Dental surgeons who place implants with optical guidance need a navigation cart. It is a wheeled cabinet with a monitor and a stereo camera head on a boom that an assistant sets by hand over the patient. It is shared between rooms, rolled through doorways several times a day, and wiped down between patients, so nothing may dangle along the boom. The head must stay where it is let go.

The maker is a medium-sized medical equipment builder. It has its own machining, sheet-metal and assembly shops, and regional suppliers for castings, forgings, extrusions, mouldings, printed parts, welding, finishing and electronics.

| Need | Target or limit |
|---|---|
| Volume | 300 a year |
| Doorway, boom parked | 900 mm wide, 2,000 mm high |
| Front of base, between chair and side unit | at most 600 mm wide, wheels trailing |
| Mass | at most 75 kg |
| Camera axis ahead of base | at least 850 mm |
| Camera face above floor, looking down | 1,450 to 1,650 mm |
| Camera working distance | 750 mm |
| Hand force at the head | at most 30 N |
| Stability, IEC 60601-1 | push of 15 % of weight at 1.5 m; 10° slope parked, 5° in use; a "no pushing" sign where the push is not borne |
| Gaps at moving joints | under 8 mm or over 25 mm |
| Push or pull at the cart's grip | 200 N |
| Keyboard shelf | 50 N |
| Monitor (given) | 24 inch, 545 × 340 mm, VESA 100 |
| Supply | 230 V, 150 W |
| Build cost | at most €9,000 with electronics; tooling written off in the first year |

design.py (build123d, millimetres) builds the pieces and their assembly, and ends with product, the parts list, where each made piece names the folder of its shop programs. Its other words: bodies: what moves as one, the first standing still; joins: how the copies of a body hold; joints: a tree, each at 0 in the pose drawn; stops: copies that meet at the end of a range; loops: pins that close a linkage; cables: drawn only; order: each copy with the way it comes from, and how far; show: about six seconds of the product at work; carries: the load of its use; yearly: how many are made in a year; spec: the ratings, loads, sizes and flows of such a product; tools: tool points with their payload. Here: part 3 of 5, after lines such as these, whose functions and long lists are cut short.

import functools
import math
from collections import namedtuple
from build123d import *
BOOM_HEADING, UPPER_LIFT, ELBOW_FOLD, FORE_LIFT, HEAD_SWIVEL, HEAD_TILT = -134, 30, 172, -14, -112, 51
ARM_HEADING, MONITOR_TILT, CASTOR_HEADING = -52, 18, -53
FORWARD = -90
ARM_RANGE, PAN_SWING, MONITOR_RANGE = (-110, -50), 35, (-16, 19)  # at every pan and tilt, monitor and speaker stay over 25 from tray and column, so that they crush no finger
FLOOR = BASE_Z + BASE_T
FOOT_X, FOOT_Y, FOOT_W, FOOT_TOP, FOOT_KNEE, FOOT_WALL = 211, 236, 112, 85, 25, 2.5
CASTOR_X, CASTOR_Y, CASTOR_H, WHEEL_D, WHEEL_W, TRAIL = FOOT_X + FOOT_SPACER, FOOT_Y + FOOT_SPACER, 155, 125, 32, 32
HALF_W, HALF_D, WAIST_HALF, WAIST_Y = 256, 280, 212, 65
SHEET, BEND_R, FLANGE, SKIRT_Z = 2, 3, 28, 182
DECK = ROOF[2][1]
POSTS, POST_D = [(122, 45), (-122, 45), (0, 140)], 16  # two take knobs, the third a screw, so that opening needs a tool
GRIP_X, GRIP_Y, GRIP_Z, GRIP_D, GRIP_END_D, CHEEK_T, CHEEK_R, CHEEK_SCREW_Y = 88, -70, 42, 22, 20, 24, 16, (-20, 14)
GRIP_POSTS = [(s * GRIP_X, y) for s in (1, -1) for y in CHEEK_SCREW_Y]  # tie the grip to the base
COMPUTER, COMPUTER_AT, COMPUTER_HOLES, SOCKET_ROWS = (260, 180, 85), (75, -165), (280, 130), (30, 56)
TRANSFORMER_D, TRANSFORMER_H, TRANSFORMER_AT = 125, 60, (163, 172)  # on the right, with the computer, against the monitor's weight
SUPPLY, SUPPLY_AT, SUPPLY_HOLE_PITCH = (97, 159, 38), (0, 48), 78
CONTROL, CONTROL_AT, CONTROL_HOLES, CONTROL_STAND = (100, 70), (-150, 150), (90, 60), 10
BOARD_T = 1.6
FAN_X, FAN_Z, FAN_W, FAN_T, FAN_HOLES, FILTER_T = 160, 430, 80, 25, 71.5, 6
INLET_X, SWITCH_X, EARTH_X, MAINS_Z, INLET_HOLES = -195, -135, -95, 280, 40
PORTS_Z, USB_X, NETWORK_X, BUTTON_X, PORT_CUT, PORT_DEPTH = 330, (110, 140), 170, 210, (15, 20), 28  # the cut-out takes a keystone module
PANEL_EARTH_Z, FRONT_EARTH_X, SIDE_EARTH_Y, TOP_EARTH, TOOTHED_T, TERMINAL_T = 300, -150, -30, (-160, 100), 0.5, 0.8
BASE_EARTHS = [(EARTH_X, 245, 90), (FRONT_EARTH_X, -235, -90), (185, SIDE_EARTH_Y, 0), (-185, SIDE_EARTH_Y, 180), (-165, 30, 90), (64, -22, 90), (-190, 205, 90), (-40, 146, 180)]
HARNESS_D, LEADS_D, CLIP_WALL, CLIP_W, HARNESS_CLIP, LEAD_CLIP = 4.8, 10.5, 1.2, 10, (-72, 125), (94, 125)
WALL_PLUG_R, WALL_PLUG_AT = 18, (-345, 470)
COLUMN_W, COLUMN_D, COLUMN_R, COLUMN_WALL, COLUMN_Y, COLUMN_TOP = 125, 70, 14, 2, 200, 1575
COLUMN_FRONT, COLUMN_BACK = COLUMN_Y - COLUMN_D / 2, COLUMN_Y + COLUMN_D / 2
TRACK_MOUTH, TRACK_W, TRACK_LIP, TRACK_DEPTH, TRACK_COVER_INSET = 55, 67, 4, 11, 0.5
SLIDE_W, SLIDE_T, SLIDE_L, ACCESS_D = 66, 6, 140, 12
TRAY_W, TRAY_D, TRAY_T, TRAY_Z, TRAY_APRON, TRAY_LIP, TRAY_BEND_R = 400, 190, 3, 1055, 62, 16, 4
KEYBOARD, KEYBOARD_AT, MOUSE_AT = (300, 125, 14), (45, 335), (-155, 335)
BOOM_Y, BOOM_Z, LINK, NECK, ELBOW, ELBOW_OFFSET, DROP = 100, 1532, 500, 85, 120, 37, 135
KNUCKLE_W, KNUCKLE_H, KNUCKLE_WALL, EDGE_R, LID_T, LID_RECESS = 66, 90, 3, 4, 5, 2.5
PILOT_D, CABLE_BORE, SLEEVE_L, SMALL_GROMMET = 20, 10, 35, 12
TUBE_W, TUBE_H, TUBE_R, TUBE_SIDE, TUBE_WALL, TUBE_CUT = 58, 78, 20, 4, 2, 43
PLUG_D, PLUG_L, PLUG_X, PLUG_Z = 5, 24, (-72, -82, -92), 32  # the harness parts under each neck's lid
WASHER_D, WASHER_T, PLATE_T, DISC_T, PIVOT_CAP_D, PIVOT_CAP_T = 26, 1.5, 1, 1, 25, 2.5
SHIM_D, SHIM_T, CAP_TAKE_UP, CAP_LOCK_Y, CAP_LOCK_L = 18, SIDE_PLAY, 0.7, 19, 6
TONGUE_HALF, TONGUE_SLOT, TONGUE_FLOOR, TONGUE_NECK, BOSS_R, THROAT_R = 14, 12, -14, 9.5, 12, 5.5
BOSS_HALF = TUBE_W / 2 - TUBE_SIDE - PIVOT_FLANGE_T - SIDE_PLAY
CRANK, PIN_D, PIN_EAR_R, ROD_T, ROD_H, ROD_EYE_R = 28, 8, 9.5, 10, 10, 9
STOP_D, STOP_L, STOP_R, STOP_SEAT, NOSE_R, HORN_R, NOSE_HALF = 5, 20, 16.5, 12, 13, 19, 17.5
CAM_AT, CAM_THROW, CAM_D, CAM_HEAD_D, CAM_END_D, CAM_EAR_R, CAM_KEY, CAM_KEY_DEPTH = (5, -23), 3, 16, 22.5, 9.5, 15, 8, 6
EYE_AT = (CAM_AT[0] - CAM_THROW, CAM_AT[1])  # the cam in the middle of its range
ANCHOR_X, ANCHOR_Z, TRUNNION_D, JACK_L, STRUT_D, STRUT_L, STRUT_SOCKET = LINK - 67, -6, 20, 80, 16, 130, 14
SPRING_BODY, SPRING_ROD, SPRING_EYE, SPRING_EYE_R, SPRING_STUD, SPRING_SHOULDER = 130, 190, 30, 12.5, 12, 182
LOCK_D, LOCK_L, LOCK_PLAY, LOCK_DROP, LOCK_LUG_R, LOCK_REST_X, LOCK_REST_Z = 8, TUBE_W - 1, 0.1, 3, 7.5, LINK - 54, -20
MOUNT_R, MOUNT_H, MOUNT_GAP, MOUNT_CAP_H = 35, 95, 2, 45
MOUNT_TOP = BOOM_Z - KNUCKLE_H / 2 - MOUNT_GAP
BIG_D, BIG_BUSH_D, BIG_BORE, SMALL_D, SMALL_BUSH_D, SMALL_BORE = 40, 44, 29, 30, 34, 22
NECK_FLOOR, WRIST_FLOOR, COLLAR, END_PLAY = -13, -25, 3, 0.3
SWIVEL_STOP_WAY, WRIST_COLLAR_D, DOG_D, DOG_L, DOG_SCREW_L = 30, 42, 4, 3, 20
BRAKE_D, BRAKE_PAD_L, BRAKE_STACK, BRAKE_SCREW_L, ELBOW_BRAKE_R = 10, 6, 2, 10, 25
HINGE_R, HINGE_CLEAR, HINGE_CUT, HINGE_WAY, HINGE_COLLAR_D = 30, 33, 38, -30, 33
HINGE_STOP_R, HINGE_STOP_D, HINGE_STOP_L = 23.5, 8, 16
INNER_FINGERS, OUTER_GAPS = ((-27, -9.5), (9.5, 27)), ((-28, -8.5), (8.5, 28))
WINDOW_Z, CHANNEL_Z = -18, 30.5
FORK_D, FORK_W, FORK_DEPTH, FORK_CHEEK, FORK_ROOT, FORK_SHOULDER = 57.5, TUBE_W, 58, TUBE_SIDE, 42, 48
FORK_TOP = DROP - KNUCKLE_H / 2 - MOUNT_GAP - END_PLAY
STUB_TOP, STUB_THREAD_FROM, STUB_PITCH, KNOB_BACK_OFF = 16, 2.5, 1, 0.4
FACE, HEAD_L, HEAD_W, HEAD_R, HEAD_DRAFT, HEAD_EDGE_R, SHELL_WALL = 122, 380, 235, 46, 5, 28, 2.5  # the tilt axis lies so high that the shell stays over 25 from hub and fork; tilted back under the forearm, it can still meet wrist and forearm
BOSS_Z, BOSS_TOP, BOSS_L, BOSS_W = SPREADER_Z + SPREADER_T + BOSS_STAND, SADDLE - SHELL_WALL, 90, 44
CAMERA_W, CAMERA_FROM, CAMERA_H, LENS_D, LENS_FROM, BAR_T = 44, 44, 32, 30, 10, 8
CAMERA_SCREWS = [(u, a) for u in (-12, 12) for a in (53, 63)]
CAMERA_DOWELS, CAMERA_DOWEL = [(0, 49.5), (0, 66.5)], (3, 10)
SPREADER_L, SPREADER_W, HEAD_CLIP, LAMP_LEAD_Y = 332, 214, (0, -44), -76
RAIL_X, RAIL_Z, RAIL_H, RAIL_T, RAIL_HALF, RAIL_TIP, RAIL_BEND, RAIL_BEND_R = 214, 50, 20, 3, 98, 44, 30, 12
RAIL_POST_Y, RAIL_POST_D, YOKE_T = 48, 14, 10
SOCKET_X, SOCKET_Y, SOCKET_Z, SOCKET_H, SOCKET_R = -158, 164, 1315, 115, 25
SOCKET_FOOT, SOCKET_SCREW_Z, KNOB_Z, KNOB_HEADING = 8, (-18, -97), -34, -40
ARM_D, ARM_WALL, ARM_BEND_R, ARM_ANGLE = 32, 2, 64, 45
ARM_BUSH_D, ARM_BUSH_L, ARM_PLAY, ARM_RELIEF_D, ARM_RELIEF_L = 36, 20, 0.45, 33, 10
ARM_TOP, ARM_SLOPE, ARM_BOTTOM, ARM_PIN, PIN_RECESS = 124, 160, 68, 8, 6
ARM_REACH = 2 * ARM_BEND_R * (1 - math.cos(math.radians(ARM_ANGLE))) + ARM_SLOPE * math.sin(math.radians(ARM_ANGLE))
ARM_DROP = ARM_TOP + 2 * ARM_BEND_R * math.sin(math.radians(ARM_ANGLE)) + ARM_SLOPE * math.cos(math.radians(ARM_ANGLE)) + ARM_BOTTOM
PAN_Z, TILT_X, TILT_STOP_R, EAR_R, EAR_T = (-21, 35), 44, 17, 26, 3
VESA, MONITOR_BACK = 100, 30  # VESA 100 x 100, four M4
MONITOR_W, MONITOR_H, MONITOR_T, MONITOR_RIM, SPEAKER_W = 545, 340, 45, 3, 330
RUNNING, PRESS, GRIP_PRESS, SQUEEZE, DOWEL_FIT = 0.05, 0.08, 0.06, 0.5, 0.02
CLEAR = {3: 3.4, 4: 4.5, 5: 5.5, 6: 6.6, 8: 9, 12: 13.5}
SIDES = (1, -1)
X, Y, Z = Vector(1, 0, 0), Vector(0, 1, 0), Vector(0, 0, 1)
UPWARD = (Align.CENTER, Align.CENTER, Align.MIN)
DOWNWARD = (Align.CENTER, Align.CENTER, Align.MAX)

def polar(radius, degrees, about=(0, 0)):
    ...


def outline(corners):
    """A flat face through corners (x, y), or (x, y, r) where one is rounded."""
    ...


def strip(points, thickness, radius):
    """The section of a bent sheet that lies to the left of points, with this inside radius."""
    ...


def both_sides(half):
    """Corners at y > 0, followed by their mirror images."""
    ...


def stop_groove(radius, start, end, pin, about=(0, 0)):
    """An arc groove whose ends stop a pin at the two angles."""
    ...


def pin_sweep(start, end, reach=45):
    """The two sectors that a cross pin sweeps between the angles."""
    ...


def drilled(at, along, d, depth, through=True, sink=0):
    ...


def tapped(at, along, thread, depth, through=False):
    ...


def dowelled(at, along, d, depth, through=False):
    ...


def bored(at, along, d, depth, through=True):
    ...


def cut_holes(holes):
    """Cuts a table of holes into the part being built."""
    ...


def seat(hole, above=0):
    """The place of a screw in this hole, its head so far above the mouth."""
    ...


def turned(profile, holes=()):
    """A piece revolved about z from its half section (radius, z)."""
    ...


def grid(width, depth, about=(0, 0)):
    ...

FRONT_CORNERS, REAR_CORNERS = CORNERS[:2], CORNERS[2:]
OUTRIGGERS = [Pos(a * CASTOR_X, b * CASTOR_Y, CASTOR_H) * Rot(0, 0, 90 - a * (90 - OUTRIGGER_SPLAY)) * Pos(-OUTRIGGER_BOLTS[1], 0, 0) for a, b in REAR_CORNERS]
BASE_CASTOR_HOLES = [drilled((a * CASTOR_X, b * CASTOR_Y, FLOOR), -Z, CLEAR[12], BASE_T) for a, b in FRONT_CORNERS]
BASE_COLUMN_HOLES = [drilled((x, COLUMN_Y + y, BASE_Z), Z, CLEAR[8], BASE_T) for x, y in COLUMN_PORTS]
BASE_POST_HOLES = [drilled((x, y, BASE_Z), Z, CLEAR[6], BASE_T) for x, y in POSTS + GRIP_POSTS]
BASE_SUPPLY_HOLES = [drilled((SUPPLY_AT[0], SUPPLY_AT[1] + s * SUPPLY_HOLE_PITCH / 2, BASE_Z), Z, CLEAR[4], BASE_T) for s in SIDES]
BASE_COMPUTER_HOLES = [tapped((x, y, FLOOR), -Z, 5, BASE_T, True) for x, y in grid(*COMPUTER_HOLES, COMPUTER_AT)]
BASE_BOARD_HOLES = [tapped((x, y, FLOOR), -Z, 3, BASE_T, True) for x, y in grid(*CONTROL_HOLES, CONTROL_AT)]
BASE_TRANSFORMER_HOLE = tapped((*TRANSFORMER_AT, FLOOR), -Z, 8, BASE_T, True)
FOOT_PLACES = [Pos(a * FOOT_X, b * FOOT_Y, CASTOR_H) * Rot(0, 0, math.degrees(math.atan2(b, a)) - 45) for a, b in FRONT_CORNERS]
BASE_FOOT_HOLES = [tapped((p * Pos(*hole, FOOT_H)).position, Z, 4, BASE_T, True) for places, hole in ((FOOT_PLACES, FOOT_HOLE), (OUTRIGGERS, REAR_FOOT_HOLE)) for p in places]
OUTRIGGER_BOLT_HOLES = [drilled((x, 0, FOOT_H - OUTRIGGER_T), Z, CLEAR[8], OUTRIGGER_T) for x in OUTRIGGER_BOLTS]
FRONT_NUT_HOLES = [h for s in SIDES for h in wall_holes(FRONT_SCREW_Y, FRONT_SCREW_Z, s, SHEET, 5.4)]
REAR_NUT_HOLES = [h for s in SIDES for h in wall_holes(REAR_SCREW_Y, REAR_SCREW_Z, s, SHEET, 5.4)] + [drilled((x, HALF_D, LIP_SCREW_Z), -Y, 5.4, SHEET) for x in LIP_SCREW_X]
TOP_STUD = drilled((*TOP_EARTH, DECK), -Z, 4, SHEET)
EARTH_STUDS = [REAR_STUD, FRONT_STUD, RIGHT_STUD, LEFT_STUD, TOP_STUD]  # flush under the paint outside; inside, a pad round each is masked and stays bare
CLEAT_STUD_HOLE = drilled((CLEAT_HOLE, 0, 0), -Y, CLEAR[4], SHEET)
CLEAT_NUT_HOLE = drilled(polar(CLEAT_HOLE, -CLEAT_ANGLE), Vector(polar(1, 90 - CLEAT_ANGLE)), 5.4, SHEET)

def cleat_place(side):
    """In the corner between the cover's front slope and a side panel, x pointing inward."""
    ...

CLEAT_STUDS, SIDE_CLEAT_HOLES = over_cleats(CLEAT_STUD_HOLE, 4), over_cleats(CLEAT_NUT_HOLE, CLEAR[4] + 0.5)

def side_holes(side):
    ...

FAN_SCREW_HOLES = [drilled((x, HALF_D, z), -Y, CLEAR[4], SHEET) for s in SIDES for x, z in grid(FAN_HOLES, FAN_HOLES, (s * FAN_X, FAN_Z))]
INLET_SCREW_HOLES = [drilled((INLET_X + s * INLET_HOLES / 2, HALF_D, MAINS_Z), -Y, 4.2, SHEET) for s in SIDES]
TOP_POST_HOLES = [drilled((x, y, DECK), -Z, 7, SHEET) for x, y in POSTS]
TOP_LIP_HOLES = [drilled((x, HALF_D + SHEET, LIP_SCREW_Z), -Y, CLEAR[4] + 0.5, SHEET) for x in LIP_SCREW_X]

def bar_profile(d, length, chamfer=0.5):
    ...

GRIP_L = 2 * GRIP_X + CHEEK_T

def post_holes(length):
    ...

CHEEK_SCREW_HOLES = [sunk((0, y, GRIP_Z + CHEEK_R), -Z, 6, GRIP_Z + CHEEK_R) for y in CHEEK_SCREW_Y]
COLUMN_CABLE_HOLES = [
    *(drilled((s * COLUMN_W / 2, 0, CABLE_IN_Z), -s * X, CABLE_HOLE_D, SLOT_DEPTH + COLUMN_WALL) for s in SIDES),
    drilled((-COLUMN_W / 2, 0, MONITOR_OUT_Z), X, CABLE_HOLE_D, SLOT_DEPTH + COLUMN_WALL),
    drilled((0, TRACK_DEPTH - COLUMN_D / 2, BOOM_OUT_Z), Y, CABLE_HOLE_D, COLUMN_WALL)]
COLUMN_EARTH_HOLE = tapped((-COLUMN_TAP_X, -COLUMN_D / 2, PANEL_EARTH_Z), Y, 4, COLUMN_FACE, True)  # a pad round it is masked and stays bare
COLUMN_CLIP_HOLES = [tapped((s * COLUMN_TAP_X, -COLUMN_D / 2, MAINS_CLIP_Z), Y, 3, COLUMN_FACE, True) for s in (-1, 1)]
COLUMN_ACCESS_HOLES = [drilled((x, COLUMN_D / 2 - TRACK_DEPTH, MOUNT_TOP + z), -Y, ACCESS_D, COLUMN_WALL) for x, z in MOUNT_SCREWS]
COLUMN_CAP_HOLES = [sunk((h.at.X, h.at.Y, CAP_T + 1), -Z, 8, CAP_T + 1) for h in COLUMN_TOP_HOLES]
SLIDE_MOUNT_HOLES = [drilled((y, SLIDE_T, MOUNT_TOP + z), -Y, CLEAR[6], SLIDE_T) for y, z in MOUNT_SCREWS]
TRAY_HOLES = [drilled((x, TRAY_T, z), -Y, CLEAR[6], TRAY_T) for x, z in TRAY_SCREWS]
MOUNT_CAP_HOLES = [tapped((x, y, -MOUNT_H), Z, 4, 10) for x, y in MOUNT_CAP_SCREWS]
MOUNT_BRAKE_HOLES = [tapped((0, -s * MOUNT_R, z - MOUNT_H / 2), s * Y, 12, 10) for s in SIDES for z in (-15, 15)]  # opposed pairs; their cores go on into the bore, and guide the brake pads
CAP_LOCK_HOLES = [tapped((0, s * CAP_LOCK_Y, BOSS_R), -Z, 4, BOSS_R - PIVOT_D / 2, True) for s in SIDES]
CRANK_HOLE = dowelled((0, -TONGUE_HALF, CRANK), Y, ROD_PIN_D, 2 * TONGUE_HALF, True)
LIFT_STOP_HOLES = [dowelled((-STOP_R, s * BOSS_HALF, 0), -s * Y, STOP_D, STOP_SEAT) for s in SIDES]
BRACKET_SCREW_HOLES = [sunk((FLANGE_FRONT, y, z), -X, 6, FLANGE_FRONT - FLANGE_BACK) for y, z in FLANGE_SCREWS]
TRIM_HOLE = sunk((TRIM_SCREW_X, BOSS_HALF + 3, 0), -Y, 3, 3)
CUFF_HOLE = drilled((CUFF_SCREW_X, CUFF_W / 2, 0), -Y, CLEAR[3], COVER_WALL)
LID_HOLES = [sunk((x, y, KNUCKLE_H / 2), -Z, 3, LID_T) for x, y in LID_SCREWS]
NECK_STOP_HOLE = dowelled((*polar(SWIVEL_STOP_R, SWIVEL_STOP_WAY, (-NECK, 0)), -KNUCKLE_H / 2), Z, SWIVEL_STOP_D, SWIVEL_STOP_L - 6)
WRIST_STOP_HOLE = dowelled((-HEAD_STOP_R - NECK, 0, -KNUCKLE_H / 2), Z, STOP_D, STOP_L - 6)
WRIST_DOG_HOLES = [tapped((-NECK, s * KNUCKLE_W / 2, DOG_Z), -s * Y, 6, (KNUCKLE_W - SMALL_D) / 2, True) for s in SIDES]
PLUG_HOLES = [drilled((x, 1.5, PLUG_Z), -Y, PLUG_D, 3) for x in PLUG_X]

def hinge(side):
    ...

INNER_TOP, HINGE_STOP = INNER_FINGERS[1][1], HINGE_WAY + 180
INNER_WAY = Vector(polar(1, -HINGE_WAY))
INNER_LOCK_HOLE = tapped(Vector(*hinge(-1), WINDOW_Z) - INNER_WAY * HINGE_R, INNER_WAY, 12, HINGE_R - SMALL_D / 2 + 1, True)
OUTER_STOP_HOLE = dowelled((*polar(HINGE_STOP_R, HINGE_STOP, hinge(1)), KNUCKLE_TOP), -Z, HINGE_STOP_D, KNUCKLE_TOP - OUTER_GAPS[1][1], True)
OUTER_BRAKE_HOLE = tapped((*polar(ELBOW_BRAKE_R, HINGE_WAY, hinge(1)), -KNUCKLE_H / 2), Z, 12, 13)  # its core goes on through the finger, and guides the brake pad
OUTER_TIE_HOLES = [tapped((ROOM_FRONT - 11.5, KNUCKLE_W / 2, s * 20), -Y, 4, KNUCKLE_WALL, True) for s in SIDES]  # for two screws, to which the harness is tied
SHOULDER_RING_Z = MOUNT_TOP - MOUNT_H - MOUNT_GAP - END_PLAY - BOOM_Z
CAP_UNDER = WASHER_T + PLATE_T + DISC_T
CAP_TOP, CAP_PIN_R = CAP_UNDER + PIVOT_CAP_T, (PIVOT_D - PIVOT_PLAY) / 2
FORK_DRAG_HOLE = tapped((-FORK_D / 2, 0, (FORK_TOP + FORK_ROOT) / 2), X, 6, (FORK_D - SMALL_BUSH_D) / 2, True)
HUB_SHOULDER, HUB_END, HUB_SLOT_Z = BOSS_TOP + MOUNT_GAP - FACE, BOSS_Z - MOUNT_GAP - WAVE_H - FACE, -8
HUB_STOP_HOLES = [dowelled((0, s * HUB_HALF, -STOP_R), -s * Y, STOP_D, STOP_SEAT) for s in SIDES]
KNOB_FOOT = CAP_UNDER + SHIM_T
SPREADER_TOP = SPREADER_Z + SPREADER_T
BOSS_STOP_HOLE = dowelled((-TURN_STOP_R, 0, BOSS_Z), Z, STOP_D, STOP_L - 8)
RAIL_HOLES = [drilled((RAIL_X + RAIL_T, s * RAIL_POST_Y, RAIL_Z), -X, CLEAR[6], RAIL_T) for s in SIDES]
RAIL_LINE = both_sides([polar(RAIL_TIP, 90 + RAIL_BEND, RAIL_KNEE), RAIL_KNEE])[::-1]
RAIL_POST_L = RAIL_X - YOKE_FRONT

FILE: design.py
def make_head_handle():
    """A hard-rolled flat bar whose slotted ends turn back toward the head."""
    tip = RAIL_LINE[-1]
    with BuildPart() as part:
        with BuildSketch(Plane.XY.offset(RAIL_Z)):
            add(strip(RAIL_LINE, RAIL_T, RAIL_BEND_R))
        extrude(amount=RAIL_H / 2, both=True)
        for s in SIDES:
            way, out = polar(1, 90 + RAIL_BEND), polar(1, RAIL_BEND)
            with BuildSketch(Plane(origin=(tip[0], s * tip[1], RAIL_Z), x_dir=(way[0], s * way[1], 0), z_dir=(out[0], s * out[1], 0))):
                add(outline(both_sides([(-8, RAIL_H), (2, RAIL_H)])))
                add(outline(both_sides([(-20, RAIL_H / 2), (0, RAIL_H / 2, 6)])), mode=Mode.SUBTRACT)
                with Locations((-19, 0)):
                    SlotOverall(26, 8)
            extrude(amount=-RAIL_T, mode=Mode.SUBTRACT)
        cut_holes(RAIL_HOLES)
    return part.part


def make_handle_post():
    return turned(bar_profile(RAIL_POST_D, RAIL_POST_L), post_holes(RAIL_POST_L))


CAMERA_HOLES = [tapped((u, CAMERA_W / 2, a), -Y, 3, 5) for u, a in CAMERA_SCREWS]


def make_camera():
    with BuildPart() as part:
        with BuildSketch(Plane.XY.offset(CAMERA_FROM)):
            RectangleRounded(CAMERA_W, CAMERA_W, 3)
        extrude(amount=CAMERA_H)
        with Locations((0, 0, CAMERA_FROM)):
            Cylinder(12.7, 5, align=UPWARD, mode=Mode.SUBTRACT)  # C-mount, 25.4 x 32 threads an inch
        with Locations((0, 0, CAMERA_FROM + CAMERA_H)):
            Box(4, 10, 7, align=UPWARD)  # the MMCX socket with its angled plug
        cut_holes([*CAMERA_HOLES, *(drilled((u, CAMERA_W / 2, a), -Y, CAMERA_DOWEL[0] + DOWEL_FIT, 4, False) for u, a in CAMERA_DOWELS)])
    return part.part


def make_lens():
    r = LENS_D / 2
    return turned([(0, LENS_FROM + 4), (13.5, LENS_FROM + 4), (13.5, LENS_FROM), (r, LENS_FROM), (r, 24), (r - 1, 24), (r - 1, 32), (r, 32), (r, CAMERA_FROM), (12.7, CAMERA_FROM), (12.7, CAMERA_FROM + 4), (0, CAMERA_FROM + 4)])


def make_filter():
    return turned([(0, LENS_FROM - 3), (13, LENS_FROM - 3), (13, LENS_FROM - 4), (LENS_D / 2, LENS_FROM - 4), (LENS_D / 2, LENS_FROM), (13.5, LENS_FROM), (13.5, LENS_FROM + 3), (0, LENS_FROM + 3)])


# ---------------------------------------------------------------- monitor arm

SOCKET_WALL_X, SOCKET_SLOT_Y = -COLUMN_W / 2 - SOCKET_X, COLUMN_Y - SOCKET_Y
SOCKET_BORE = bored((0, 0, -PIN_RECESS), -Z, ARM_BUSH_D, SOCKET_H - PIN_RECESS)._replace(sink=0)
SOCKET_FOOT_HOLES = [drilled((SOCKET_WALL_X - SOCKET_FOOT, SOCKET_SLOT_Y, z), X, CLEAR[8], SOCKET_FOOT) for z in SOCKET_SCREW_Z]
SOCKET_KNOB_HOLE = tapped((*polar(SOCKET_R, KNOB_HEADING), KNOB_Z), Vector(polar(-1, KNOB_HEADING)), 8, SOCKET_R - ARM_BUSH_D / 2, True)


@functools.cache
def socket_section():
    """Extrusion: socket, web and a foot for the column's side."""
    foot, web = SOCKET_WALL_X - SOCKET_FOOT, SOCKET_R - 9
    with BuildSketch() as section:
        add(outline([(0, web), (SOCKET_WALL_X, web, 1), (SOCKET_WALL_X, 2 * SOCKET_SLOT_Y - web, 1), (foot, 2 * SOCKET_SLOT_Y - web, 3), (foot, SOCKET_R, 3), (0, SOCKET_R)]))
        Circle(SOCKET_R)
        fillet([v for v in section.vertices() if abs(v.Y - web) < 0.01 and v.X < SOCKET_R], 6)
        Circle(ARM_BUSH_D / 2 - 0.4, mode=Mode.SUBTRACT)
    return section.sketch


SOCKET_SWEEP = (ARM_RANGE[0] + 90, ARM_RANGE[1] + 90)

def make_arm_socket():
    """The top is cut down round two lands, which stop the arm's cross pin."""
    with BuildPart() as part:
        with BuildSketch():
            add(socket_section())
        extrude(amount=-SOCKET_H)
        with BuildSketch():
            Rectangle(4 * SOCKET_WALL_X, 4 * SOCKET_SLOT_Y)
            Circle(SOCKET_R, mode=Mode.SUBTRACT)
            Circle(ARM_BUSH_D / 2)
            add(pin_sweep(*SOCKET_SWEEP))
        extrude(amount=-PIN_RECESS, mode=Mode.SUBTRACT)
        cut_holes([SOCKET_BORE, SOCKET_KNOB_HOLE, *SOCKET_FOOT_HOLES])
    return part.part


ARM_PIN_HOLES = [drilled((x, ARM_D / 2, z), -Y, STOP_D, ARM_D) for x, z in ((0, -ARM_PIN), (ARM_REACH, ARM_PIN - ARM_DROP))]
ARM_KNEE = ARM_BEND_R * math.tan(math.radians(ARM_ANGLE / 2))


def make_monitor_arm():
    with BuildPart() as part:
        with BuildLine(Plane.XZ):
            FilletPolyline((0, 0), (0, -ARM_TOP - ARM_KNEE), (ARM_REACH, ARM_BOTTOM + ARM_KNEE - ARM_DROP), (ARM_REACH, -ARM_DROP), radius=ARM_BEND_R)
        with BuildSketch():
            Circle(ARM_D / 2)
            Circle(ARM_D / 2 - ARM_WALL, mode=Mode.SUBTRACT)
        sweep()
        cut_holes(ARM_PIN_HOLES)
    return part.part


BUSH_OUT, BUSH_IN = (ARM_BUSH_D + PRESS) / 2, (ARM_D + ARM_PLAY) / 2
ARM_BUSH = [(ARM_RELIEF_D / 2, 0), (BUSH_OUT - 0.4, 0), (BUSH_OUT, -0.8), (BUSH_OUT, 0.8 - ARM_BUSH_L), (BUSH_OUT - 0.4, -ARM_BUSH_L), (BUSH_IN + 0.4, -ARM_BUSH_L),
            (BUSH_IN, 0.4 - ARM_BUSH_L), (BUSH_IN, -ARM_RELIEF_L - 0.5), (ARM_RELIEF_D / 2, -ARM_RELIEF_L)]


def make_arm_bush():
    """Pressed in, it still clears the largest tube, 32.2, by 0.15. Its relief faces the bend, where the tube is oval."""
    return turned(ARM_BUSH)


PAN_REST = FORWARD - ARM_HEADING
PAN_SWEEP = (90 - PAN_REST - PAN_SWING, 90 - PAN_REST + PAN_SWING)
TILT_MID, TILT_HALF = sum(MONITOR_RANGE) / 2, (MONITOR_RANGE[1] - MONITOR_RANGE[0]) / 2
PAN_BORE = bored((0, 0, PAN_Z[1]), -Z, ARM_BUSH_D, PAN_Z[1] - PAN_Z[0])
PAN_BOLT_HOLE = drilled((TILT_X, SOCKET_R, 0), -Y, 8.1, 2 * SOCKET_R)
PAN_STOP_HOLE = dowelled((polar(TILT_STOP_R, 180 - TILT_MID, (TILT_X, 0))[0], SOCKET_R, polar(TILT_STOP_R, 180 - TILT_MID)[1]), -Y, STOP_D, STOP_L - 4.5)
PAN_DRAG_HOLE = tapped((-SOCKET_R, 0, 10), X, 6, SOCKET_R - ARM_BUSH_D / 2, True)


def make_pan_block():
    """Hangs on the arm's lower cross pin, which lands under it stop."""
    with BuildPart() as part:
        with BuildSketch(Plane.XY.offset(PAN_Z[0])):
            add(outline(both_sides([(TILT_X + 13, SOCKET_R, 3), (-SOCKET_R, SOCKET_R, SOCKET_R)])))
        extrude(amount=PAN_Z[1] - PAN_Z[0])
        with BuildSketch(Plane.XY.offset(PAN_Z[0])):
            Rectangle(4 * TILT_X, 4 * TILT_X)
            Circle(SOCKET_R, mode=Mode.SUBTRACT)
            add(pin_sweep(*PAN_SWEEP))
        extrude(amount=PIN_RECESS, mode=Mode.SUBTRACT)
        cut_holes([PAN_BORE, PAN_BOLT_HOLE, PAN_STOP_HOLE, PAN_DRAG_HOLE])
    return part.part


EAR_Y = SOCKET_R + WASHER_T
EAR_LINE = [(-EAR_R, EAR_Y), (MONITOR_BACK, EAR_Y), (MONITOR_BACK, VESA / 2 + 10)]
EAR_HOLES = [drilled((MONITOR_BACK - EAR_T, VESA / 2, s * VESA / 2), X, CLEAR[4], EAR_T) for s in SIDES]


def make_tilt_ear():
    """One on each side of the pan block, built round the tilt axis."""
    with BuildPart() as part:
        with BuildSketch():
            add(strip(EAR_LINE, EAR_T, EAR_T))
        extrude(amount=EAR_R, both=True)
        with BuildSketch(Plane.YZ.offset(MONITOR_BACK)):
            with Locations((VESA / 2, 0)):
                RectangleRounded(20, VESA + 20, 5)
        extrude(amount=-EAR_T)
        with BuildSketch(Plane.XZ.offset(-EAR_Y)):
            Rectangle(EAR_R + 1, 3 * EAR_R, align=(Align.MAX, Align.CENTER))
            Circle(EAR_R, mode=Mode.SUBTRACT)
            Circle(4.1)
            add(stop_groove(TILT_STOP_R, 180 - TILT_HALF, 180 + TILT_HALF, STOP_D))
        extrude(amount=-EAR_T, mode=Mode.SUBTRACT)
        cut_holes(EAR_HOLES)
    return part.part


MONITOR_HOLES = [tapped((MONITOR_BACK, y, z), X, 4, 9) for y, z in grid(VESA, VESA)]
MONITOR_FRONT = MONITOR_BACK + MONITOR_T
SPEAKER_X, SPEAKER_DROP = MONITOR_FRONT - 14, 45
SPEAKER_TAPS = [tapped((SPEAKER_X, s * 90, -MONITOR_H / 2), Z, 4, 8) for s in SIDES]


def make_monitor():
    with BuildPart() as part:
        for x, w, h, r in ((MONITOR_BACK, 300, 210, 25), (MONITOR_FRONT - 22, MONITOR_W - 60, MONITOR_H - 50, 20)):
            with BuildSketch(Plane.YZ.offset(x)):
                RectangleRounded(w, h, r)
        loft(ruled=True)
        with BuildSketch(Plane.YZ.offset(MONITOR_FRONT)):
            RectangleRounded(MONITOR_W, MONITOR_H, 6)
        extrude(amount=-22)
        with BuildSketch(Plane.YZ.offset(MONITOR_FRONT)):
            RectangleRounded(MONITOR_W - 2 * MONITOR_RIM, MONITOR_H - 2 * MONITOR_RIM, 3)
        extrude(amount=-2, mode=Mode.SUBTRACT)
        with Locations((MONITOR_BACK + 2, 0, -112)):
            Box(26, 70, 14)  # sockets for 24 V, USB-C and USB
        cut_holes(MONITOR_HOLES + SPEAKER_TAPS)
    return part.part


def make_screen():
    with BuildPart() as part:
        with BuildSketch(Plane.YZ.offset(MONITOR_FRONT)):
            RectangleRounded(MONITOR_W - 2 * MONITOR_RIM - 3, MONITOR_H - 2 * MONITOR_RIM - 3, 2)
        extrude(amount=-2)
    return part.part


def make_speaker():
    with BuildPart() as part:
        with BuildSketch(Plane.XZ):
            with Locations((SPEAKER_X, -MONITOR_H / 2 - SPEAKER_DROP)):
                RectangleRounded(40, 38, 9, align=(Align.CENTER, Align.MIN))
        extrude(amount=SPEAKER_W / 2, both=True)
        with Locations([h.at for h in SPEAKER_TAPS]):
            Box(12, 30, 8, align=DOWNWARD)
        cut_holes([drilled(h.at, -Z, CLEAR[4], SPEAKER_DROP) for h in SPEAKER_TAPS])
    return part.part


def make_keyboard():
    with BuildPart() as part:
        with BuildSketch():
            RectangleRounded(*KEYBOARD[:2], 8)
        extrude(amount=KEYBOARD[2] - 3)
        with BuildSketch():
            with GridLocations(19, 19, 15, 6):
                Rectangle(16, 16)
        extrude(amount=KEYBOARD[2])
    return part.part


def make_mouse():
    with BuildPart() as part:
        with BuildSketch():
            RectangleRounded(58, 102, 27)
        extrude(amount=28)
        fillet(part.edges().group_by(Axis.Z)[-1], 20)
    return part.part


# ---------------------------------------------------------------- bought electrics

def make_computer():
    w, d, h = COMPUTER
    with BuildPart() as part:
        Box(w, d, h - 12, align=UPWARD)
        Box(COMPUTER_HOLES[0] + 16, d - 20, 2, align=UPWARD)
        with GridLocations(12, 0, 21, 1):
            Box(3, d, h, align=UPWARD)
        with Locations([(x, d / 2, z) for x in range(-90, 91, 30) for z in SOCKET_ROWS]):
            Box(18, 8, 12)  # sockets
        cut_holes([drilled((x, y, 2), -Z, CLEAR[5], 2) for x, y in grid(*COMPUTER_HOLES)])
    return part.part


def make_transformer():
    r, h = TRANSFORMER_D / 2, TRANSFORMER_H
    return turned([(4.5, 0), (r, 0, 10), (r, h, 14), (30, h), (24, h - 8), (4.5, h - 8)])


SUPPLY_HOLES = [tapped((0, s * SUPPLY_HOLE_PITCH / 2, 0), Z, 4, 7) for s in SIDES]


def make_supply():
    with BuildPart() as part:
        Box(*SUPPLY, align=UPWARD)
        with Locations((0, -SUPPLY[1] / 2, 16)):
            Box(70, 28, SUPPLY[2], align=UPWARD, mode=Mode.SUBTRACT)  # terminal shelf
        cut_holes(SUPPLY_HOLES)
    return part.part


def make_control_board():
    with BuildPart() as part:
        with BuildSketch():
            RectangleRounded(*CONTROL, 3)
            with Locations(grid(*CONTROL_HOLES)):
                Circle(1.6, mode=Mode.SUBTRACT)
        extrude(amount=BOARD_T)
    return part.part


def make_fan():
    with BuildPart() as part:
        with BuildSketch():
            RectangleRounded(FAN_W, FAN_W, 4)
            Circle(38, mode=Mode.SUBTRACT)
            Circle(16)
            with PolarLocations(26, 7):
                Rectangle(26, 8)
        extrude(amount=-FAN_T)
        cut_holes([drilled((x, y, 0), -Z, CLEAR[4], FAN_T) for x, y in grid(FAN_HOLES, FAN_HOLES)])
    return part.part


def make_fan_filter():
    with BuildPart() as part:
        with BuildSketch():
            RectangleRounded(FAN_W + 4, FAN_W + 4, 5)
            for k in range(-4, 5):
                with Locations((0, 8 * k)):
                    SlotOverall(2 * math.sqrt(36 ** 2 - (8 * k) ** 2), 5, mode=Mode.SUBTRACT)
            with Locations(grid(FAN_HOLES, FAN_HOLES)):
                Circle(CLEAR[4] / 2, mode=Mode.SUBTRACT)
        extrude(amount=FILTER_T)
    return part.part


def make_inlet():
    with BuildPart() as part:
        with BuildSketch():
            RectangleRounded(28, 32, 2)
        extrude(amount=-45)
        with BuildSketch():
            RectangleRounded(INLET_HOLES + 10, 36, 5)
            with Locations([(s * INLET_HOLES / 2, 0) for s in SIDES]):
                Circle(CLEAR[3] / 2, mode=Mode.SUBTRACT)
        extrude(amount=3)
        with Locations((0, 0, 3)):
            Box(24, 17, 17, align=DOWNWARD, mode=Mode.SUBTRACT)
    return part.part


def make_cord_plug():
    with BuildPart() as part:
        with Locations((0, 0, -14)):
            Box(24 + PRESS, 17 + PRESS, 45, align=UPWARD)
        with Locations((0, 0, 31)):
            Cone(7, 4.5, 18, align=UPWARD)
    return part.part


def make_wall_plug():
    with BuildPart() as part:
        add(turned([(0, 0), (5, 0), (7, 18), (WALL_PLUG_R, 30, 6), (WALL_PLUG_R, 54), (0, 54)]))
        with Locations([(s * 9.5, 0, 54) for s in SIDES]):  # CEE 7/7
            Cylinder(2.4, 19, align=UPWARD)
    return part.part


def make_switch():
    with BuildPart() as part:
        Box(25, 33, 2, align=UPWARD)
        Box(22, 30, 22, align=DOWNWARD)
        with BuildSketch(Plane.YZ):
            add(outline([(-12, 2), (12, 2), (12, 3), (0, 4), (-12, 7)]))
            for s in SIDES:  # catches behind the panel
                add(outline([(s * 15, -SHEET), (s * 15.6, -SHEET), (s * 15, -10)]))
        extrude(amount=9, both=True)
    return part.part


def keystone(mouth=None):
    """A module that snaps into the rear panel: a socket with that mouth, or else a push button."""
    (w, h), face = PORT_CUT, 2
    with BuildPart() as part:
        Box(w + 3, h + 3, face, align=UPWARD)
        Box(w, h, PORT_DEPTH, align=DOWNWARD)
        with BuildSketch(Plane.YZ):
            for s in SIDES:  # catches behind the panel
                add(outline([(s * h / 2, -SHEET), (s * (h / 2 + 0.6), -SHEET), (s * h / 2, -10)]))
        extrude(amount=w / 2 - 2, both=True)
        with Locations((0, 0, face)):
            if mouth:
                Box(*mouth, 12, align=DOWNWARD, mode=Mode.SUBTRACT)
            else:
                Cylinder(5.5, 2, align=UPWARD)
    return part.part


def make_ring_terminal():
    with BuildPart() as part:
        with BuildSketch():
            Circle(4.5)
            Rectangle(16, 4, align=(Align.MIN, Align.CENTER))
            Circle(2.15, mode=Mode.SUBTRACT)
        extrude(amount=TERMINAL_T)
    return part.part


# ---------------------------------------------------------------- standard parts

KEY = {3: 2, 4: 2.5, 5: 3, 6: 4, 8: 5}


def screw(d, length, head, key, top, under=0):
    with BuildPart() as part:
        add(turned([(0, -length), (0.4 * d, -length), (d / 2, 0.1 * d - length), (d / 2, -under), *head, (0, top)]))
        with BuildSketch(Plane.XY.offset(top)):
            RegularPolygon(key / 2, 6, major_radius=False)
        extrude(amount=-0.4 * d, mode=Mode.SUBTRACT)
    return part.part


def cap_screw(d, length):
    """ISO 4762."""
    head, key = {3: (5.5, 2.5), 4: (7, 3), 5: (8.5, 4), 6: (10, 5), 8: (13, 6), 12: (18, 10)}[d]
    return screw(d, length, [(head / 2, 0), (head / 2, 0.9 * d), (head / 2 - 0.09 * d, d)], key, d)


def button_screw(d, length):
    """ISO 7380."""
    r = {3: 5.7, 4: 7.6, 5: 9.5, 6: 10.5, 8: 14}[d] / 2
    return screw(d, length, [(r, 0), (r, 0.08 * d), (0.8 * r, 0.33 * d), (0.4 * d, 0.55 * d)], KEY[d], 0.55 * d)


def sunk_screw(d, length):
    """ISO 10642."""
    return screw(d, length, [(1.12 * d, 0)], KEY[d], 0, 0.62 * d)


def set_screw(d, length):
    """ISO 4026."""
    return screw(d, length, [], d / 2, 0)


def dog_screw(d, length):
    """ISO 4028."""
    with BuildPart() as part:
        add(set_screw(d, length - DOG_L))
        Cylinder(DOG_D / 2, length, align=DOWNWARD)
        with BuildSketch():
            RegularPolygon(d / 4, 6, major_radius=False)
        extrude(amount=-0.4 * d, mode=Mode.SUBTRACT)
    return part.part


def ring(bore, outside, thickness):
    return turned([(bore / 2, 0), (outside / 2, 0), (outside / 2, thickness), (bore / 2, thickness)])


def dowel(d, length):
    return turned(bar_profile(d, length, 0.1 * d))


def bush(bore, outside, length, flange=0, flange_t=0, oversize=PRESS):
    """Plain bearing or grommet, oversize for its seat, from the seat's mouth at z = 0 downward."""
    fit, end = (outside + oversize) / 2, flange_t - length
    rim = [(fit, 0), (flange / 2, 0), (flange / 2, flange_t)] if flange else [(fit, 0)]
    return turned([(bore / 2, end), (fit - 0.4, end), (fit, end + 0.8), *rim, (bore / 2, flange_t)])


def circlip(groove, outside, thickness):
    """DIN 471."""
    with BuildPart() as part:
        with BuildSketch():
            Circle(outside / 2)
            Circle(groove / 2, mode=Mode.SUBTRACT)
            Rectangle(outside, 3, align=(Align.MIN, Align.CENTER), mode=Mode.SUBTRACT)
        extrude(amount=-thickness)
    return part.part


def hex_nut(d, flats, height, collar=0):
    with BuildPart() as part:
        with BuildSketch():
            RegularPolygon(flats / 2, 6, major_radius=False)
        extrude(amount=height)
        if collar:
            Cylinder(flats / 2 - 0.5, height + collar, align=UPWARD)
        Cylinder(d / 2, height + collar, align=UPWARD, mode=Mode.SUBTRACT)
    return part.part


def clinch_nut(d, shank, body, height):
    return turned([(d / 2, -0.9), (shank / 2, -0.9), (shank / 2, 0), (body / 2, 0), (body / 2, height), (d / 2, height)])


def flush_stud(d, length):
    return turned(bar_profile(d, length, 0.1))


def standoff(d, flats, height, stud):
    """Male end down from z = 0, tapped at the top."""
    with BuildPart() as part:
        with BuildSketch():
            RegularPolygon(flats / 2, 6, major_radius=False)
        extrude(amount=height)
        Cylinder(d / 2, stud, align=DOWNWARD)
        with Locations((0, 0, height)):
            Cylinder(d / 2, 8, align=DOWNWARD, mode=Mode.SUBTRACT)
    return part.part


def knob(d, stud, across, neck, height):
    """A lobed knob; its stud points down from z = 0."""
    with BuildPart() as part:
        with BuildSketch(Plane.XY.offset(neck)):
            Circle(across / 2)
            with PolarLocations(0.6 * across, 7):
                Circle(0.15 * across, mode=Mode.SUBTRACT)
        extrude(amount=height - neck)
        chamfer(part.edges().group_by(Axis.Z)[-1], 1)
        Cylinder(d + 2, neck, align=UPWARD)
        Cylinder(d / 2, stud, align=DOWNWARD)
    return part.part


def clip_centre(d):
    return Vector(-d / 2 - 7, 0, d / 2 + CLIP_WALL)


def cable_clip(d):
    """A P-clip, shut by the screw at its origin; the cables run along y."""
    centre = clip_centre(d)
    with BuildPart() as part:
        with BuildSketch(Plane.XZ):
            add(outline([(centre.X, 0), (4.5, 0), (4.5, 2 * CLIP_WALL), (centre.X, 2 * CLIP_WALL)]))
            with Locations((centre.X, centre.Z)):
                Circle(d / 2 + CLIP_WALL)
                Circle(d / 2, mode=Mode.SUBTRACT)
        extrude(amount=CLIP_W / 2, both=True)
        Cylinder(CLEAR[3] / 2, CLIP_W, mode=Mode.SUBTRACT)
    return part.part


def make_access_plug():
    r = (ACCESS_D + SQUEEZE) / 2
    return turned([(0, -4), (r - 0.5, -4), (r, -3), (r, 0), (r + 1.5, 0), (r + 0.5, 1), (0, 1)])


def make_slot_nut():
    with BuildPart() as part:
        Box(15.5, 22, 7, align=DOWNWARD)
        Cylinder(4, 20, mode=Mode.SUBTRACT)
    return part.part


# ---------------------------------------------------------------- frames, in the parked pose

def link_frames(root, lift):
    """A link's tube, its outer knuckle, and the two ends of its gas spring."""
    tube = root * Rot(0, -lift, 0)
    at = Vector(EYE_AT[0], 0, EYE_AT[1])
    reach = (Rot(0, -lift, 0) * Pos(ANCHOR_X, 0, ANCHOR_Z)).position - at
    eye = root * Pos(at) * Rot(0, -math.degrees(math.atan2(reach.Z, reach.X)), 0)
    return tube, tube * Pos(LINK, 0, 0) * Rot(0, lift, 0) * Rot(0, 0, 180), eye, eye * Pos(reach.length, 0, 0)


def facing(at, way, across=None):
    return Plane(origin=at, z_dir=way, x_dir=across).location


CART = Location()
COLUMN = Pos(0, COLUMN_Y, 0)
MOUNT = Pos(0, BOOM_Y, MOUNT_TOP) * Rot(0, 0, FORWARD)
SHOULDER = Pos(0, BOOM_Y, BOOM_Z) * Rot(0, 0, BOOM_HEADING) * Pos(NECK, 0, 0)
UPPER, INNER, UPPER_EYE, UPPER_TRUNNION = link_frames(SHOULDER, UPPER_LIFT)
HINGE = INNER * Pos(*hinge(-1), 0)
OUTER = HINGE * Rot(0, 0, 180 + ELBOW_FOLD) * Pos(ELBOW, -ELBOW_OFFSET, 0)
FORE, WRIST, FORE_EYE, FORE_TRUNNION = link_frames(OUTER, FORE_LIFT)
FORK = WRIST * Pos(-NECK, 0, -DROP) * Rot(0, 0, 180 + HEAD_SWIVEL)
HUB = FORK * Rot(0, -HEAD_TILT, 0)
HEAD = HUB * Pos(0, 0, -FACE)
SOCKET = Pos(SOCKET_X, SOCKET_Y, SOCKET_Z)
ARM = SOCKET * Pos(0, 0, ARM_PIN + STOP_D / 2 - PIN_RECESS) * Rot(0, 0, ARM_HEADING)
PAN = ARM * Pos(ARM_REACH, 0, ARM_PIN - ARM_DROP + STOP_D / 2 - PAN_Z[0] - PIN_RECESS) * Rot(0, 0, PAN_REST)
MONITOR = PAN * Pos(TILT_X, 0, 0) * Rot(0, MONITOR_TILT, 0)
CASTORS = [Pos(a * CASTOR_X, b * CASTOR_Y, CASTOR_H) * Rot(0, 0, CASTOR_HEADING) for a, b in FRONT_CORNERS] + [Pos(p.position) * Rot(0, 0, FORWARD) for p in OUTRIGGERS]
WHEELS = [c * Pos(TRAIL, 0, WHEEL_D / 2 - CASTOR_H) * Rot(90, 0, 0) for c in CASTORS]
FLIP = Rot(180, 0, 0)

KNUCKLES = [("shoulder", SHOULDER), ("inner elbow", INNER), ("outer elbow", OUTER), ("wrist", WRIST)]
LINKS = [("upper", SHOULDER, UPPER, UPPER_EYE, UPPER_TRUNNION, UPPER_LIFT), ("fore", OUTER, FORE, FORE_EYE, FORE_TRUNNION, FORE_LIFT)]
# each side of each pivot: the body of the tongue, the body of the cheek, and the cheek's outer face, with the stop pin toward -x
PIVOTS = [(body, cheek, frame * facing(Y * s * TUBE_W / 2, s * Y, ahead)) for (body, frame), cheek, ahead in
          zip(KNUCKLES + [("hub", HUB)], ["upper link"] * 2 + ["fore link"] * 2 + ["fork"], [X] * 4 + [Z]) for s in SIDES]
FRICTION_PIVOTS = [*PIVOTS[0:2], *PIVOTS[4:6], *PIVOTS[8:10]]  # the roots of both links, and the head's tilt
CAPS = [(body, face * Pos(0, 0, -CAP_TAKE_UP * (body in ("inner elbow", "wrist")))) for body, _, face in PIVOTS[:-1]]
KNOB_SIDE = PIVOTS[-1][2]
TUBE_ENDS = [(f"{name} link", tube * end) for name, _, tube, *_ in LINKS for end in (CART, Pos(LINK, 0, 0) * Rot(0, 0, 180))]
CAMS = [(body, frame * facing((CAM_AT[0], 0, CAM_AT[1]), Y, X)) for body, frame in KNUCKLES[::2]]
NECKS = [KNUCKLES[0], KNUCKLES[3]]


def on(body, *frames):
    return [(body, frame) for frame in frames]


def screws(body, frame, holes, above=0):
    return on(body, *(frame * seat(hole, above) for hole in holes))


def pins(body, frame, holes):
    """Dowels that stand on the floor of their holes."""
    return on(body, *(frame * seat(hole, -hole.depth) for hole in holes))


def nuts(body, frame, holes):
    """Clinch nuts on the far side of their sheet."""
    return on(body, *(frame * facing(hole.at + hole.along * hole.depth, hole.along) for hole in holes))


def in_knuckles(holes):
    return [copy for body, frame in KNUCKLES for copy in screws(body, frame, holes)]


def on_rear(x, z, out=0):
    return facing((x, HALF_D + out, z), Y, X)


DRAG_L, KNOB_STUD, PLAIN_WASHER_T = 12, 14, 1.6
# each brake from the face that its pad rubs on
BRAKES = [*(("cart", MOUNT * seat(hole, (BIG_D - RUNNING) / 2 - MOUNT_R)) for hole in MOUNT_BRAKE_HOLES), ("outer elbow", OUTER * seat(OUTER_BRAKE_HOLE, INNER_TOP - KNUCKLE_H / 2))]
STUD_TERMINALS = [facing(h.at + h.along * (SHEET + TOOTHED_T), h.along, -X if h is TOP_STUD else -Z) for h in EARTH_STUDS]
BASE_TERMINALS = [Pos(x, y, FLOOR + TOOTHED_T) * Rot(0, 0, heading) for x, y, heading in BASE_EARTHS]
COLUMN_TERMINAL = COLUMN * facing(COLUMN_EARTH_HOLE.at - Y * TOOTHED_T, -Y, -Z)
CLIPS = [Pos(*HARNESS_CLIP, FLOOR), HEAD * Pos(*HEAD_CLIP, SPREADER_TOP), Pos(*LEAD_CLIP, FLOOR), *(COLUMN * facing(h.at, -Y, Z) for h in COLUMN_CLIP_HOLES)]
CLEATS = [cleat_place(s) for s in SIDES]
RODS = [(f"{name} rod", root * Pos(0, 0, CRANK) * Rot(0, -lift, 0)) for name, root, *_, lift in LINKS]
CYLINDERS = [(f"{name} cylinder", at * Rot(0, -90, 0)) for name, *_, at, _ in LINKS]
PLACES = {
    "Base plate": on("cart", CART),
    "Foot": on("cart", *FOOT_PLACES),
    "Rear foot": on("cart", *OUTRIGGERS),
    "Foot screw": screws("cart", CART, BASE_FOOT_HOLES, FOOT_WALL),
    "Castor spacer": on("cart", *CASTORS[:2]),
    "Castor bolt": screws("cart", CART, BASE_CASTOR_HOLES),
    "Outrigger": on("cart", *OUTRIGGERS),
    "Outrigger bolt": [copy for p in OUTRIGGERS for copy in screws("cart", p, OUTRIGGER_BOLT_HOLES)],
    "Castor stem": on("cart", *CASTORS),
    "Castor fork": [(f"castor {k}", c) for k, c in enumerate(CASTORS, 1)],
    "Castor wheel": [(f"wheel {k}", w) for k, w in enumerate(WHEELS, 1)],
    "Front panel": on("cart", CART),
    "Right panel": on("cart", CART),
    "Left panel": on("cart", CART),
    "Rear panel": on("cart", CART),
    "Panel nut": nuts("cart", CART, FRONT_NUT_HOLES + REAR_NUT_HOLES),
    "Panel screw": screws("cart", CART, side_holes(1) + side_holes(-1)),
    "Top cover": on("cart", CART),
    "Cover cleat": on("cart", *CLEATS),
    "Cleat stud": on("cart", *(facing(h.at, h.along) for h in CLEAT_STUDS)),
    "Stud nut": [copy for cleat in CLEATS for copy in nuts("cart", cleat, [CLEAT_STUD_HOLE])],
    "Cleat nut": [copy for cleat in CLEATS for copy in nuts("cart", cleat, [CLEAT_NUT_HOLE])],
    "Edge screw": screws("cart", CART, SIDE_CLEAT_HOLES + TOP_LIP_HOLES),
    "Column collar": on("cart", CART),
    "Cover post": on("cart", *(Pos(x, y, FLOOR) for x, y in POSTS + GRIP_POSTS)),
    "Post screw": screws("cart", CART, BASE_POST_HOLES),
    "Cover knob": screws("cart", CART, TOP_POST_HOLES[:2]),
    "Cover screw": screws("cart", CART, TOP_POST_HOLES[2:]),
    "Grip cheek": on("cart", *(Pos(s * GRIP_X, 0, DECK) for s in SIDES)),
    "Grip bar": on("cart", facing((-GRIP_L / 2, GRIP_Y, DECK + GRIP_Z), X)),
    "Cheek screw": [copy for s in SIDES for copy in screws("cart", Pos(s * GRIP_X, 0, DECK), CHEEK_SCREW_HOLES)],
    "Computer": on("cart", Pos(*COMPUTER_AT, FLOOR)),
    "Computer screw": screws("cart", CART, BASE_COMPUTER_HOLES, 2),
    "Transformer": on("cart", Pos(*TRANSFORMER_AT, FLOOR)),
    "Transformer bolt": screws("cart", CART, [BASE_TRANSFORMER_HOLE], TRANSFORMER_H - 8),
    "Supply": on("cart", Pos(*SUPPLY_AT, FLOOR)),
    "Supply screw": screws("cart", CART, BASE_SUPPLY_HOLES),
    "Board standoff": screws("cart", CART, BASE_BOARD_HOLES),
    "Control board": on("cart", Pos(*CONTROL_AT, FLOOR + CONTROL_STAND)),
    "Board screw": screws("cart", CART, BASE_BOARD_HOLES, CONTROL_STAND + BOARD_T),
    "Fan": on("cart", *(on_rear(s * FAN_X, FAN_Z, -SHEET) for s in SIDES)),
    "Fan filter": on("cart", *(on_rear(s * FAN_X, FAN_Z) for s in SIDES)),
    "Fan screw": screws("cart", CART, FAN_SCREW_HOLES, FILTER_T),
    "Fan nut": nuts("cart", Pos(0, -FAN_T, 0), FAN_SCREW_HOLES),
    "Inlet": on("cart", on_rear(INLET_X, MAINS_Z)),
    "Inlet nut": nuts("cart", CART, INLET_SCREW_HOLES),
    "Inlet screw": screws("cart", CART, INLET_SCREW_HOLES, 3),
    "Cord plug": on("cart", on_rear(INLET_X, MAINS_Z)),
    "Wall plug": on("cart", facing((*WALL_PLUG_AT, WALL_PLUG_R), Y, X)),
    "Mains switch": on("cart", on_rear(SWITCH_X, MAINS_Z)),
    "USB socket": on("cart", *(on_rear(x, PORTS_Z) for x in USB_X)),
    "Network socket": on("cart", on_rear(NETWORK_X, PORTS_Z)),
    "Start button": on("cart", on_rear(BUTTON_X, PORTS_Z)),
    "Earth stud": on("cart", *(facing(h.at, h.along) for h in EARTH_STUDS)),
    "Earth washer": on("cart", *(terminal * Pos(0, 0, -TOOTHED_T) for terminal in (*STUD_TERMINALS, *BASE_TERMINALS, COLUMN_TERMINAL))),
    "Earth terminal": on("cart", *STUD_TERMINALS, *BASE_TERMINALS, COLUMN_TERMINAL),
    "Earth nut": on("cart", *(terminal * Pos(0, 0, TERMINAL_T) for terminal in STUD_TERMINALS)),
    "Earth screw": on("cart", *(terminal * Pos(0, 0, TERMINAL_T) for terminal in (*BASE_TERMINALS, COLUMN_TERMINAL))),
    "Harness clip": list(zip(("cart", "head"), CLIPS)),
    "Lead clip": on("cart", CLIPS[2]),
    "Mains clip": on("cart", *CLIPS[3:]),
    "Clip screw": [(body, clip * Pos(0, 0, 2 * CLIP_WALL)) for body, clip in zip(("cart", "head", "cart", "cart", "cart"), CLIPS)],
    "Column": on("cart", COLUMN),
    "Column bolt": screws("cart", CART, BASE_COLUMN_HOLES),
    "Side grommet": screws("cart", COLUMN, COLUMN_CABLE_HOLES[:3]),
    "Track grommet": screws("cart", COLUMN, COLUMN_CABLE_HOLES[3:]),
    "Column cap": on("cart", COLUMN * Pos(0, 0, COLUMN_TOP)),
    "Column cap screw": screws("cart", COLUMN * Pos(0, 0, COLUMN_TOP), COLUMN_CAP_HOLES),
    "Track cover": on("cart", Pos(0, COLUMN_FRONT, 0)),
    "Tray": on("cart", Pos(0, COLUMN_BACK, 0)),

    "Tray nut": on("cart", Pos(0, COLUMN_BACK - TRACK_LIP, 0)),
    "Tray screw": screws("cart", Pos(0, COLUMN_BACK, 0), TRAY_HOLES),
    "Keyboard": on("cart", Pos(*KEYBOARD_AT, TRAY_Z)),
    "Mouse": on("cart", Pos(*MOUSE_AT, TRAY_Z)),
    "Boom slide": on("cart", Pos(0, COLUMN_FRONT + TRACK_LIP, 0)),
    "Boom mount": on("cart", MOUNT),
    "Mount screw": screws("cart", Pos(0, COLUMN_FRONT + TRACK_LIP, 0), SLIDE_MOUNT_HOLES),
    "Access plug": screws("cart", COLUMN, COLUMN_ACCESS_HOLES),
    "Mount bush": on("cart", MOUNT, MOUNT * Pos(0, 0, -MOUNT_H) * FLIP),
    "Mount cap": on("cart", MOUNT * Pos(0, 0, -MOUNT_H)),
    "Mount cap screw": screws("cart", MOUNT, MOUNT_CAP_HOLES, 4),
    "Brake pad": BRAKES,
    "Brake spring": [(body, face * Pos(0, 0, BRAKE_PAD_L)) for body, face in BRAKES],
    "Brake screw": [(body, face * Pos(0, 0, BRAKE_PAD_L + BRAKE_STACK + BRAKE_SCREW_L)) for body, face in BRAKES],
    "Drag screw": [*screws("fork", FORK, [FORK_DRAG_HOLE], DRAG_L - (FORK_D - SMALL_D + RUNNING) / 2),
                   *screws("pan block", PAN, [PAN_DRAG_HOLE], DRAG_L - SOCKET_R + ARM_D / 2)],
    "Swivel neck": [KNUCKLES[0]],
    "Wrist neck": [KNUCKLES[3]],
    "Neck lid": NECKS,
    "Coax plug": [copy for body, frame in NECKS for copy in screws(body, frame, PLUG_HOLES[:2], -(PLUG_L + PLUG_HOLES[0].depth) / 2)],
    "Lamp plug": [copy for body, frame in NECKS for copy in screws(body, frame, PLUG_HOLES[2:], -(PLUG_L + PLUG_HOLES[0].depth) / 2)],
    "Shoulder spindle": on("shoulder", SHOULDER * Pos(-NECK, 0, 0)),
    "Shoulder ring": on("shoulder", SHOULDER * Pos(-NECK, 0, SHOULDER_RING_Z)),
    "Wrist spindle": on("wrist", WRIST * Pos(-NECK, 0, 0)),
    "Wrist ring": on("wrist", WRIST * Pos(-NECK, 0, WRIST_FLOOR) * FLIP),
    "Dog screw": screws("wrist", WRIST, WRIST_DOG_HOLES, DOG_SCREW_L - DOG_L - (KNUCKLE_W - SMALL_D + RUNNING) / 2),
    "Inner elbow": [KNUCKLES[1]],
    "Inner lid": [KNUCKLES[1]],
    "Outer elbow": [KNUCKLES[2]],
    "Outer lid": [KNUCKLES[2]],
    "Tie screw": screws("outer elbow", OUTER, OUTER_TIE_HOLES),
    "Lid screw": in_knuckles(LID_HOLES),
    "Elbow spindle": on("inner elbow", HINGE * Rot(0, 0, -HINGE_WAY)),
    "Elbow lock screw": screws("inner elbow", INNER, [INNER_LOCK_HOLE], 12 - HINGE_R + (SMALL_D - RUNNING) / 2),
    "Elbow bush": on("outer elbow", *(HINGE * Pos(0, 0, z) * FLIP for z in (0.5 - KNUCKLE_H / 2, OUTER_GAPS[0][1] + 0.5))),
    "Thrust washer": on("inner elbow", HINGE * Pos(0, 0, INNER_FINGERS[0][1])),
    "Lift bracket": KNUCKLES,
    "Bracket screw": in_knuckles(BRACKET_SCREW_HOLES),
    "Cable sleeve": [*((body, frame * facing((TONGUE_FLOOR + 2 - SLEEVE_L, 0, 0), X)) for body, frame in KNUCKLES),
                     *on("inner elbow", INNER * facing(Vector(*hinge(-1), WINDOW_Z) + INNER_WAY * (SMALL_BORE / 2 - 0.5), INNER_WAY)), *on("hub", HUB * Pos(0, 0, HUB_SLOT_Z + 2 - SLEEVE_L))],
    "Trim": [(body, frame * turn) for body, frame in KNUCKLES for turn in (CART, FLIP)],
    "Trim screw": [(body, frame * turn * seat(TRIM_HOLE)) for body, frame in KNUCKLES for turn in (CART, FLIP)],
    "Link tube": on("upper link", UPPER),
    "Forearm tube": on("fore link", FORE),
    "Left cuff": [TUBE_ENDS[0], (TUBE_ENDS[1][0], TUBE_ENDS[1][1] * FLIP)],
    "Right cuff": [TUBE_ENDS[0], (TUBE_ENDS[1][0], TUBE_ENDS[1][1] * FLIP)],
    "Forearm cuff": [(body, end * turn) for body, end in TUBE_ENDS[2:] for turn in (CART, FLIP)],
    "Cuff screw": [(body, end * turn * seat(CUFF_HOLE)) for body, end in TUBE_ENDS for turn in (CART, FLIP)],
    "Pivot bush": [(cheek, face * Pos(0, 0, -TUBE_SIDE) * FLIP) for _, cheek, face in PIVOTS],
    "Friction washer": [(body, face) for body, _, face in FRICTION_PIVOTS],
    "Pressure plate": [(body, face * Pos(0, 0, WASHER_T)) for body, _, face in FRICTION_PIVOTS],
    "Disc spring": [(body, face * Pos(0, 0, WASHER_T + PLATE_T)) for body, _, face in FRICTION_PIVOTS],
    # six fill the side play, so that each disc spring presses its cheek on the solid boss; the last lies under the knob
    "Pivot shim": [*((body, face * Pos(0, 0, BOSS_HALF - TUBE_W / 2)) for body, _, face in FRICTION_PIVOTS), *on("hub", KNOB_SIDE * Pos(0, 0, CAP_UNDER))],
    "Pivot cap": CAPS,
    "Pivot screw": [(body, cap * Pos(0, 0, CAP_TOP)) for body, cap in CAPS],
    "Cap lock screw": [copy for body, frame in KNUCKLES[::2] for copy in screws(body, frame, CAP_LOCK_HOLES, CAP_LOCK_L - BOSS_R + CAP_PIN_R)],
    "Tilt stub": on("hub", KNOB_SIDE),
    "Tilt knob": on("hub", KNOB_SIDE * Pos(0, 0, KNOB_FOOT)),
    "Stub washer": on("hub", KNOB_SIDE * Pos(0, 0, STUB_TOP)),
    "Stub screw": on("hub", KNOB_SIDE * Pos(0, 0, STUB_TOP + PLAIN_WASHER_T)),
    "Lock pin": [(f"{name} link", tube * facing((LOCK_REST_X, s * LOCK_L / 2, LOCK_REST_Z), -s * Y)) for s, (name, _, tube, *_) in zip(SIDES, LINKS)],
    **{name: on(body, rod * Pos(0, ROD_T / 2, 0) * Rot(90, 0, 0)) for name, (body, rod) in zip(("Parallel rod", "Forearm rod"), RODS)},
    "Rod bush": [(body, rod * facing((x, ROD_T / 2, 0), Y)) for body, rod in RODS for x in (0, LINK)],
    "Rod pin": [copy for body, frame in KNUCKLES for copy in pins(body, frame, [CRANK_HOLE])],
    "Balance cam": CAMS,
    "Cam washer": [(body, cam * Pos(0, 0, -TONGUE_HALF) * FLIP) for body, cam in CAMS],
    "Cam screw": [(body, cam * Pos(0, 0, -TONGUE_HALF - PLAIN_WASHER_T) * FLIP) for body, cam in CAMS],
    "Upper spring rod": on("upper piston", UPPER_EYE),
    "Fore spring rod": on("fore piston", FORE_EYE),
    "Upper spring body": CYLINDERS[:1],
    "Fore spring body": CYLINDERS[1:],
    "Spring strut": [(body, axis * Pos(0, 0, SPRING_SHOULDER - STRUT_L)) for body, axis in CYLINDERS],
    "Jack screw": [(body, axis * Pos(0, 0, SPRING_SHOULDER - STRUT_L + STRUT_SOCKET - JACK_L) * FLIP) for body, axis in CYLINDERS],
    "Trunnion": [(f"{name} cylinder", at * Rot(90, 0, 0)) for name, *_, at, _ in LINKS],
    "Stop pin": [*pins("shoulder", SHOULDER, LIFT_STOP_HOLES), *pins("outer elbow", OUTER, LIFT_STOP_HOLES), *pins("wrist", WRIST, [WRIST_STOP_HOLE]), *pins("hub", HUB, HUB_STOP_HOLES),
                 *pins("head", HEAD, [BOSS_STOP_HOLE]), *pins("pan block", PAN, [PAN_STOP_HOLE])],
    "Shoulder stop pin": pins("shoulder", SHOULDER, [NECK_STOP_HOLE]),
    "Elbow stop pin": screws("outer elbow", OUTER, [OUTER_STOP_HOLE], -HINGE_STOP_L),
    "Drop fork": on("fork", FORK),
    "Swivel bush": [*on("fork", FORK * Pos(0, 0, FORK_TOP), FORK * Pos(0, 0, FORK_ROOT) * FLIP), *on("head", HEAD * Pos(0, 0, BOSS_TOP), HEAD * Pos(0, 0, BOSS_Z) * FLIP)],
    "Tilt hub": on("hub", HUB),
    "Wave spring": on("hub", HUB * Pos(0, 0, HUB_END)),
    "Head retainer": on("hub", HUB * Pos(0, 0, HUB_END)),
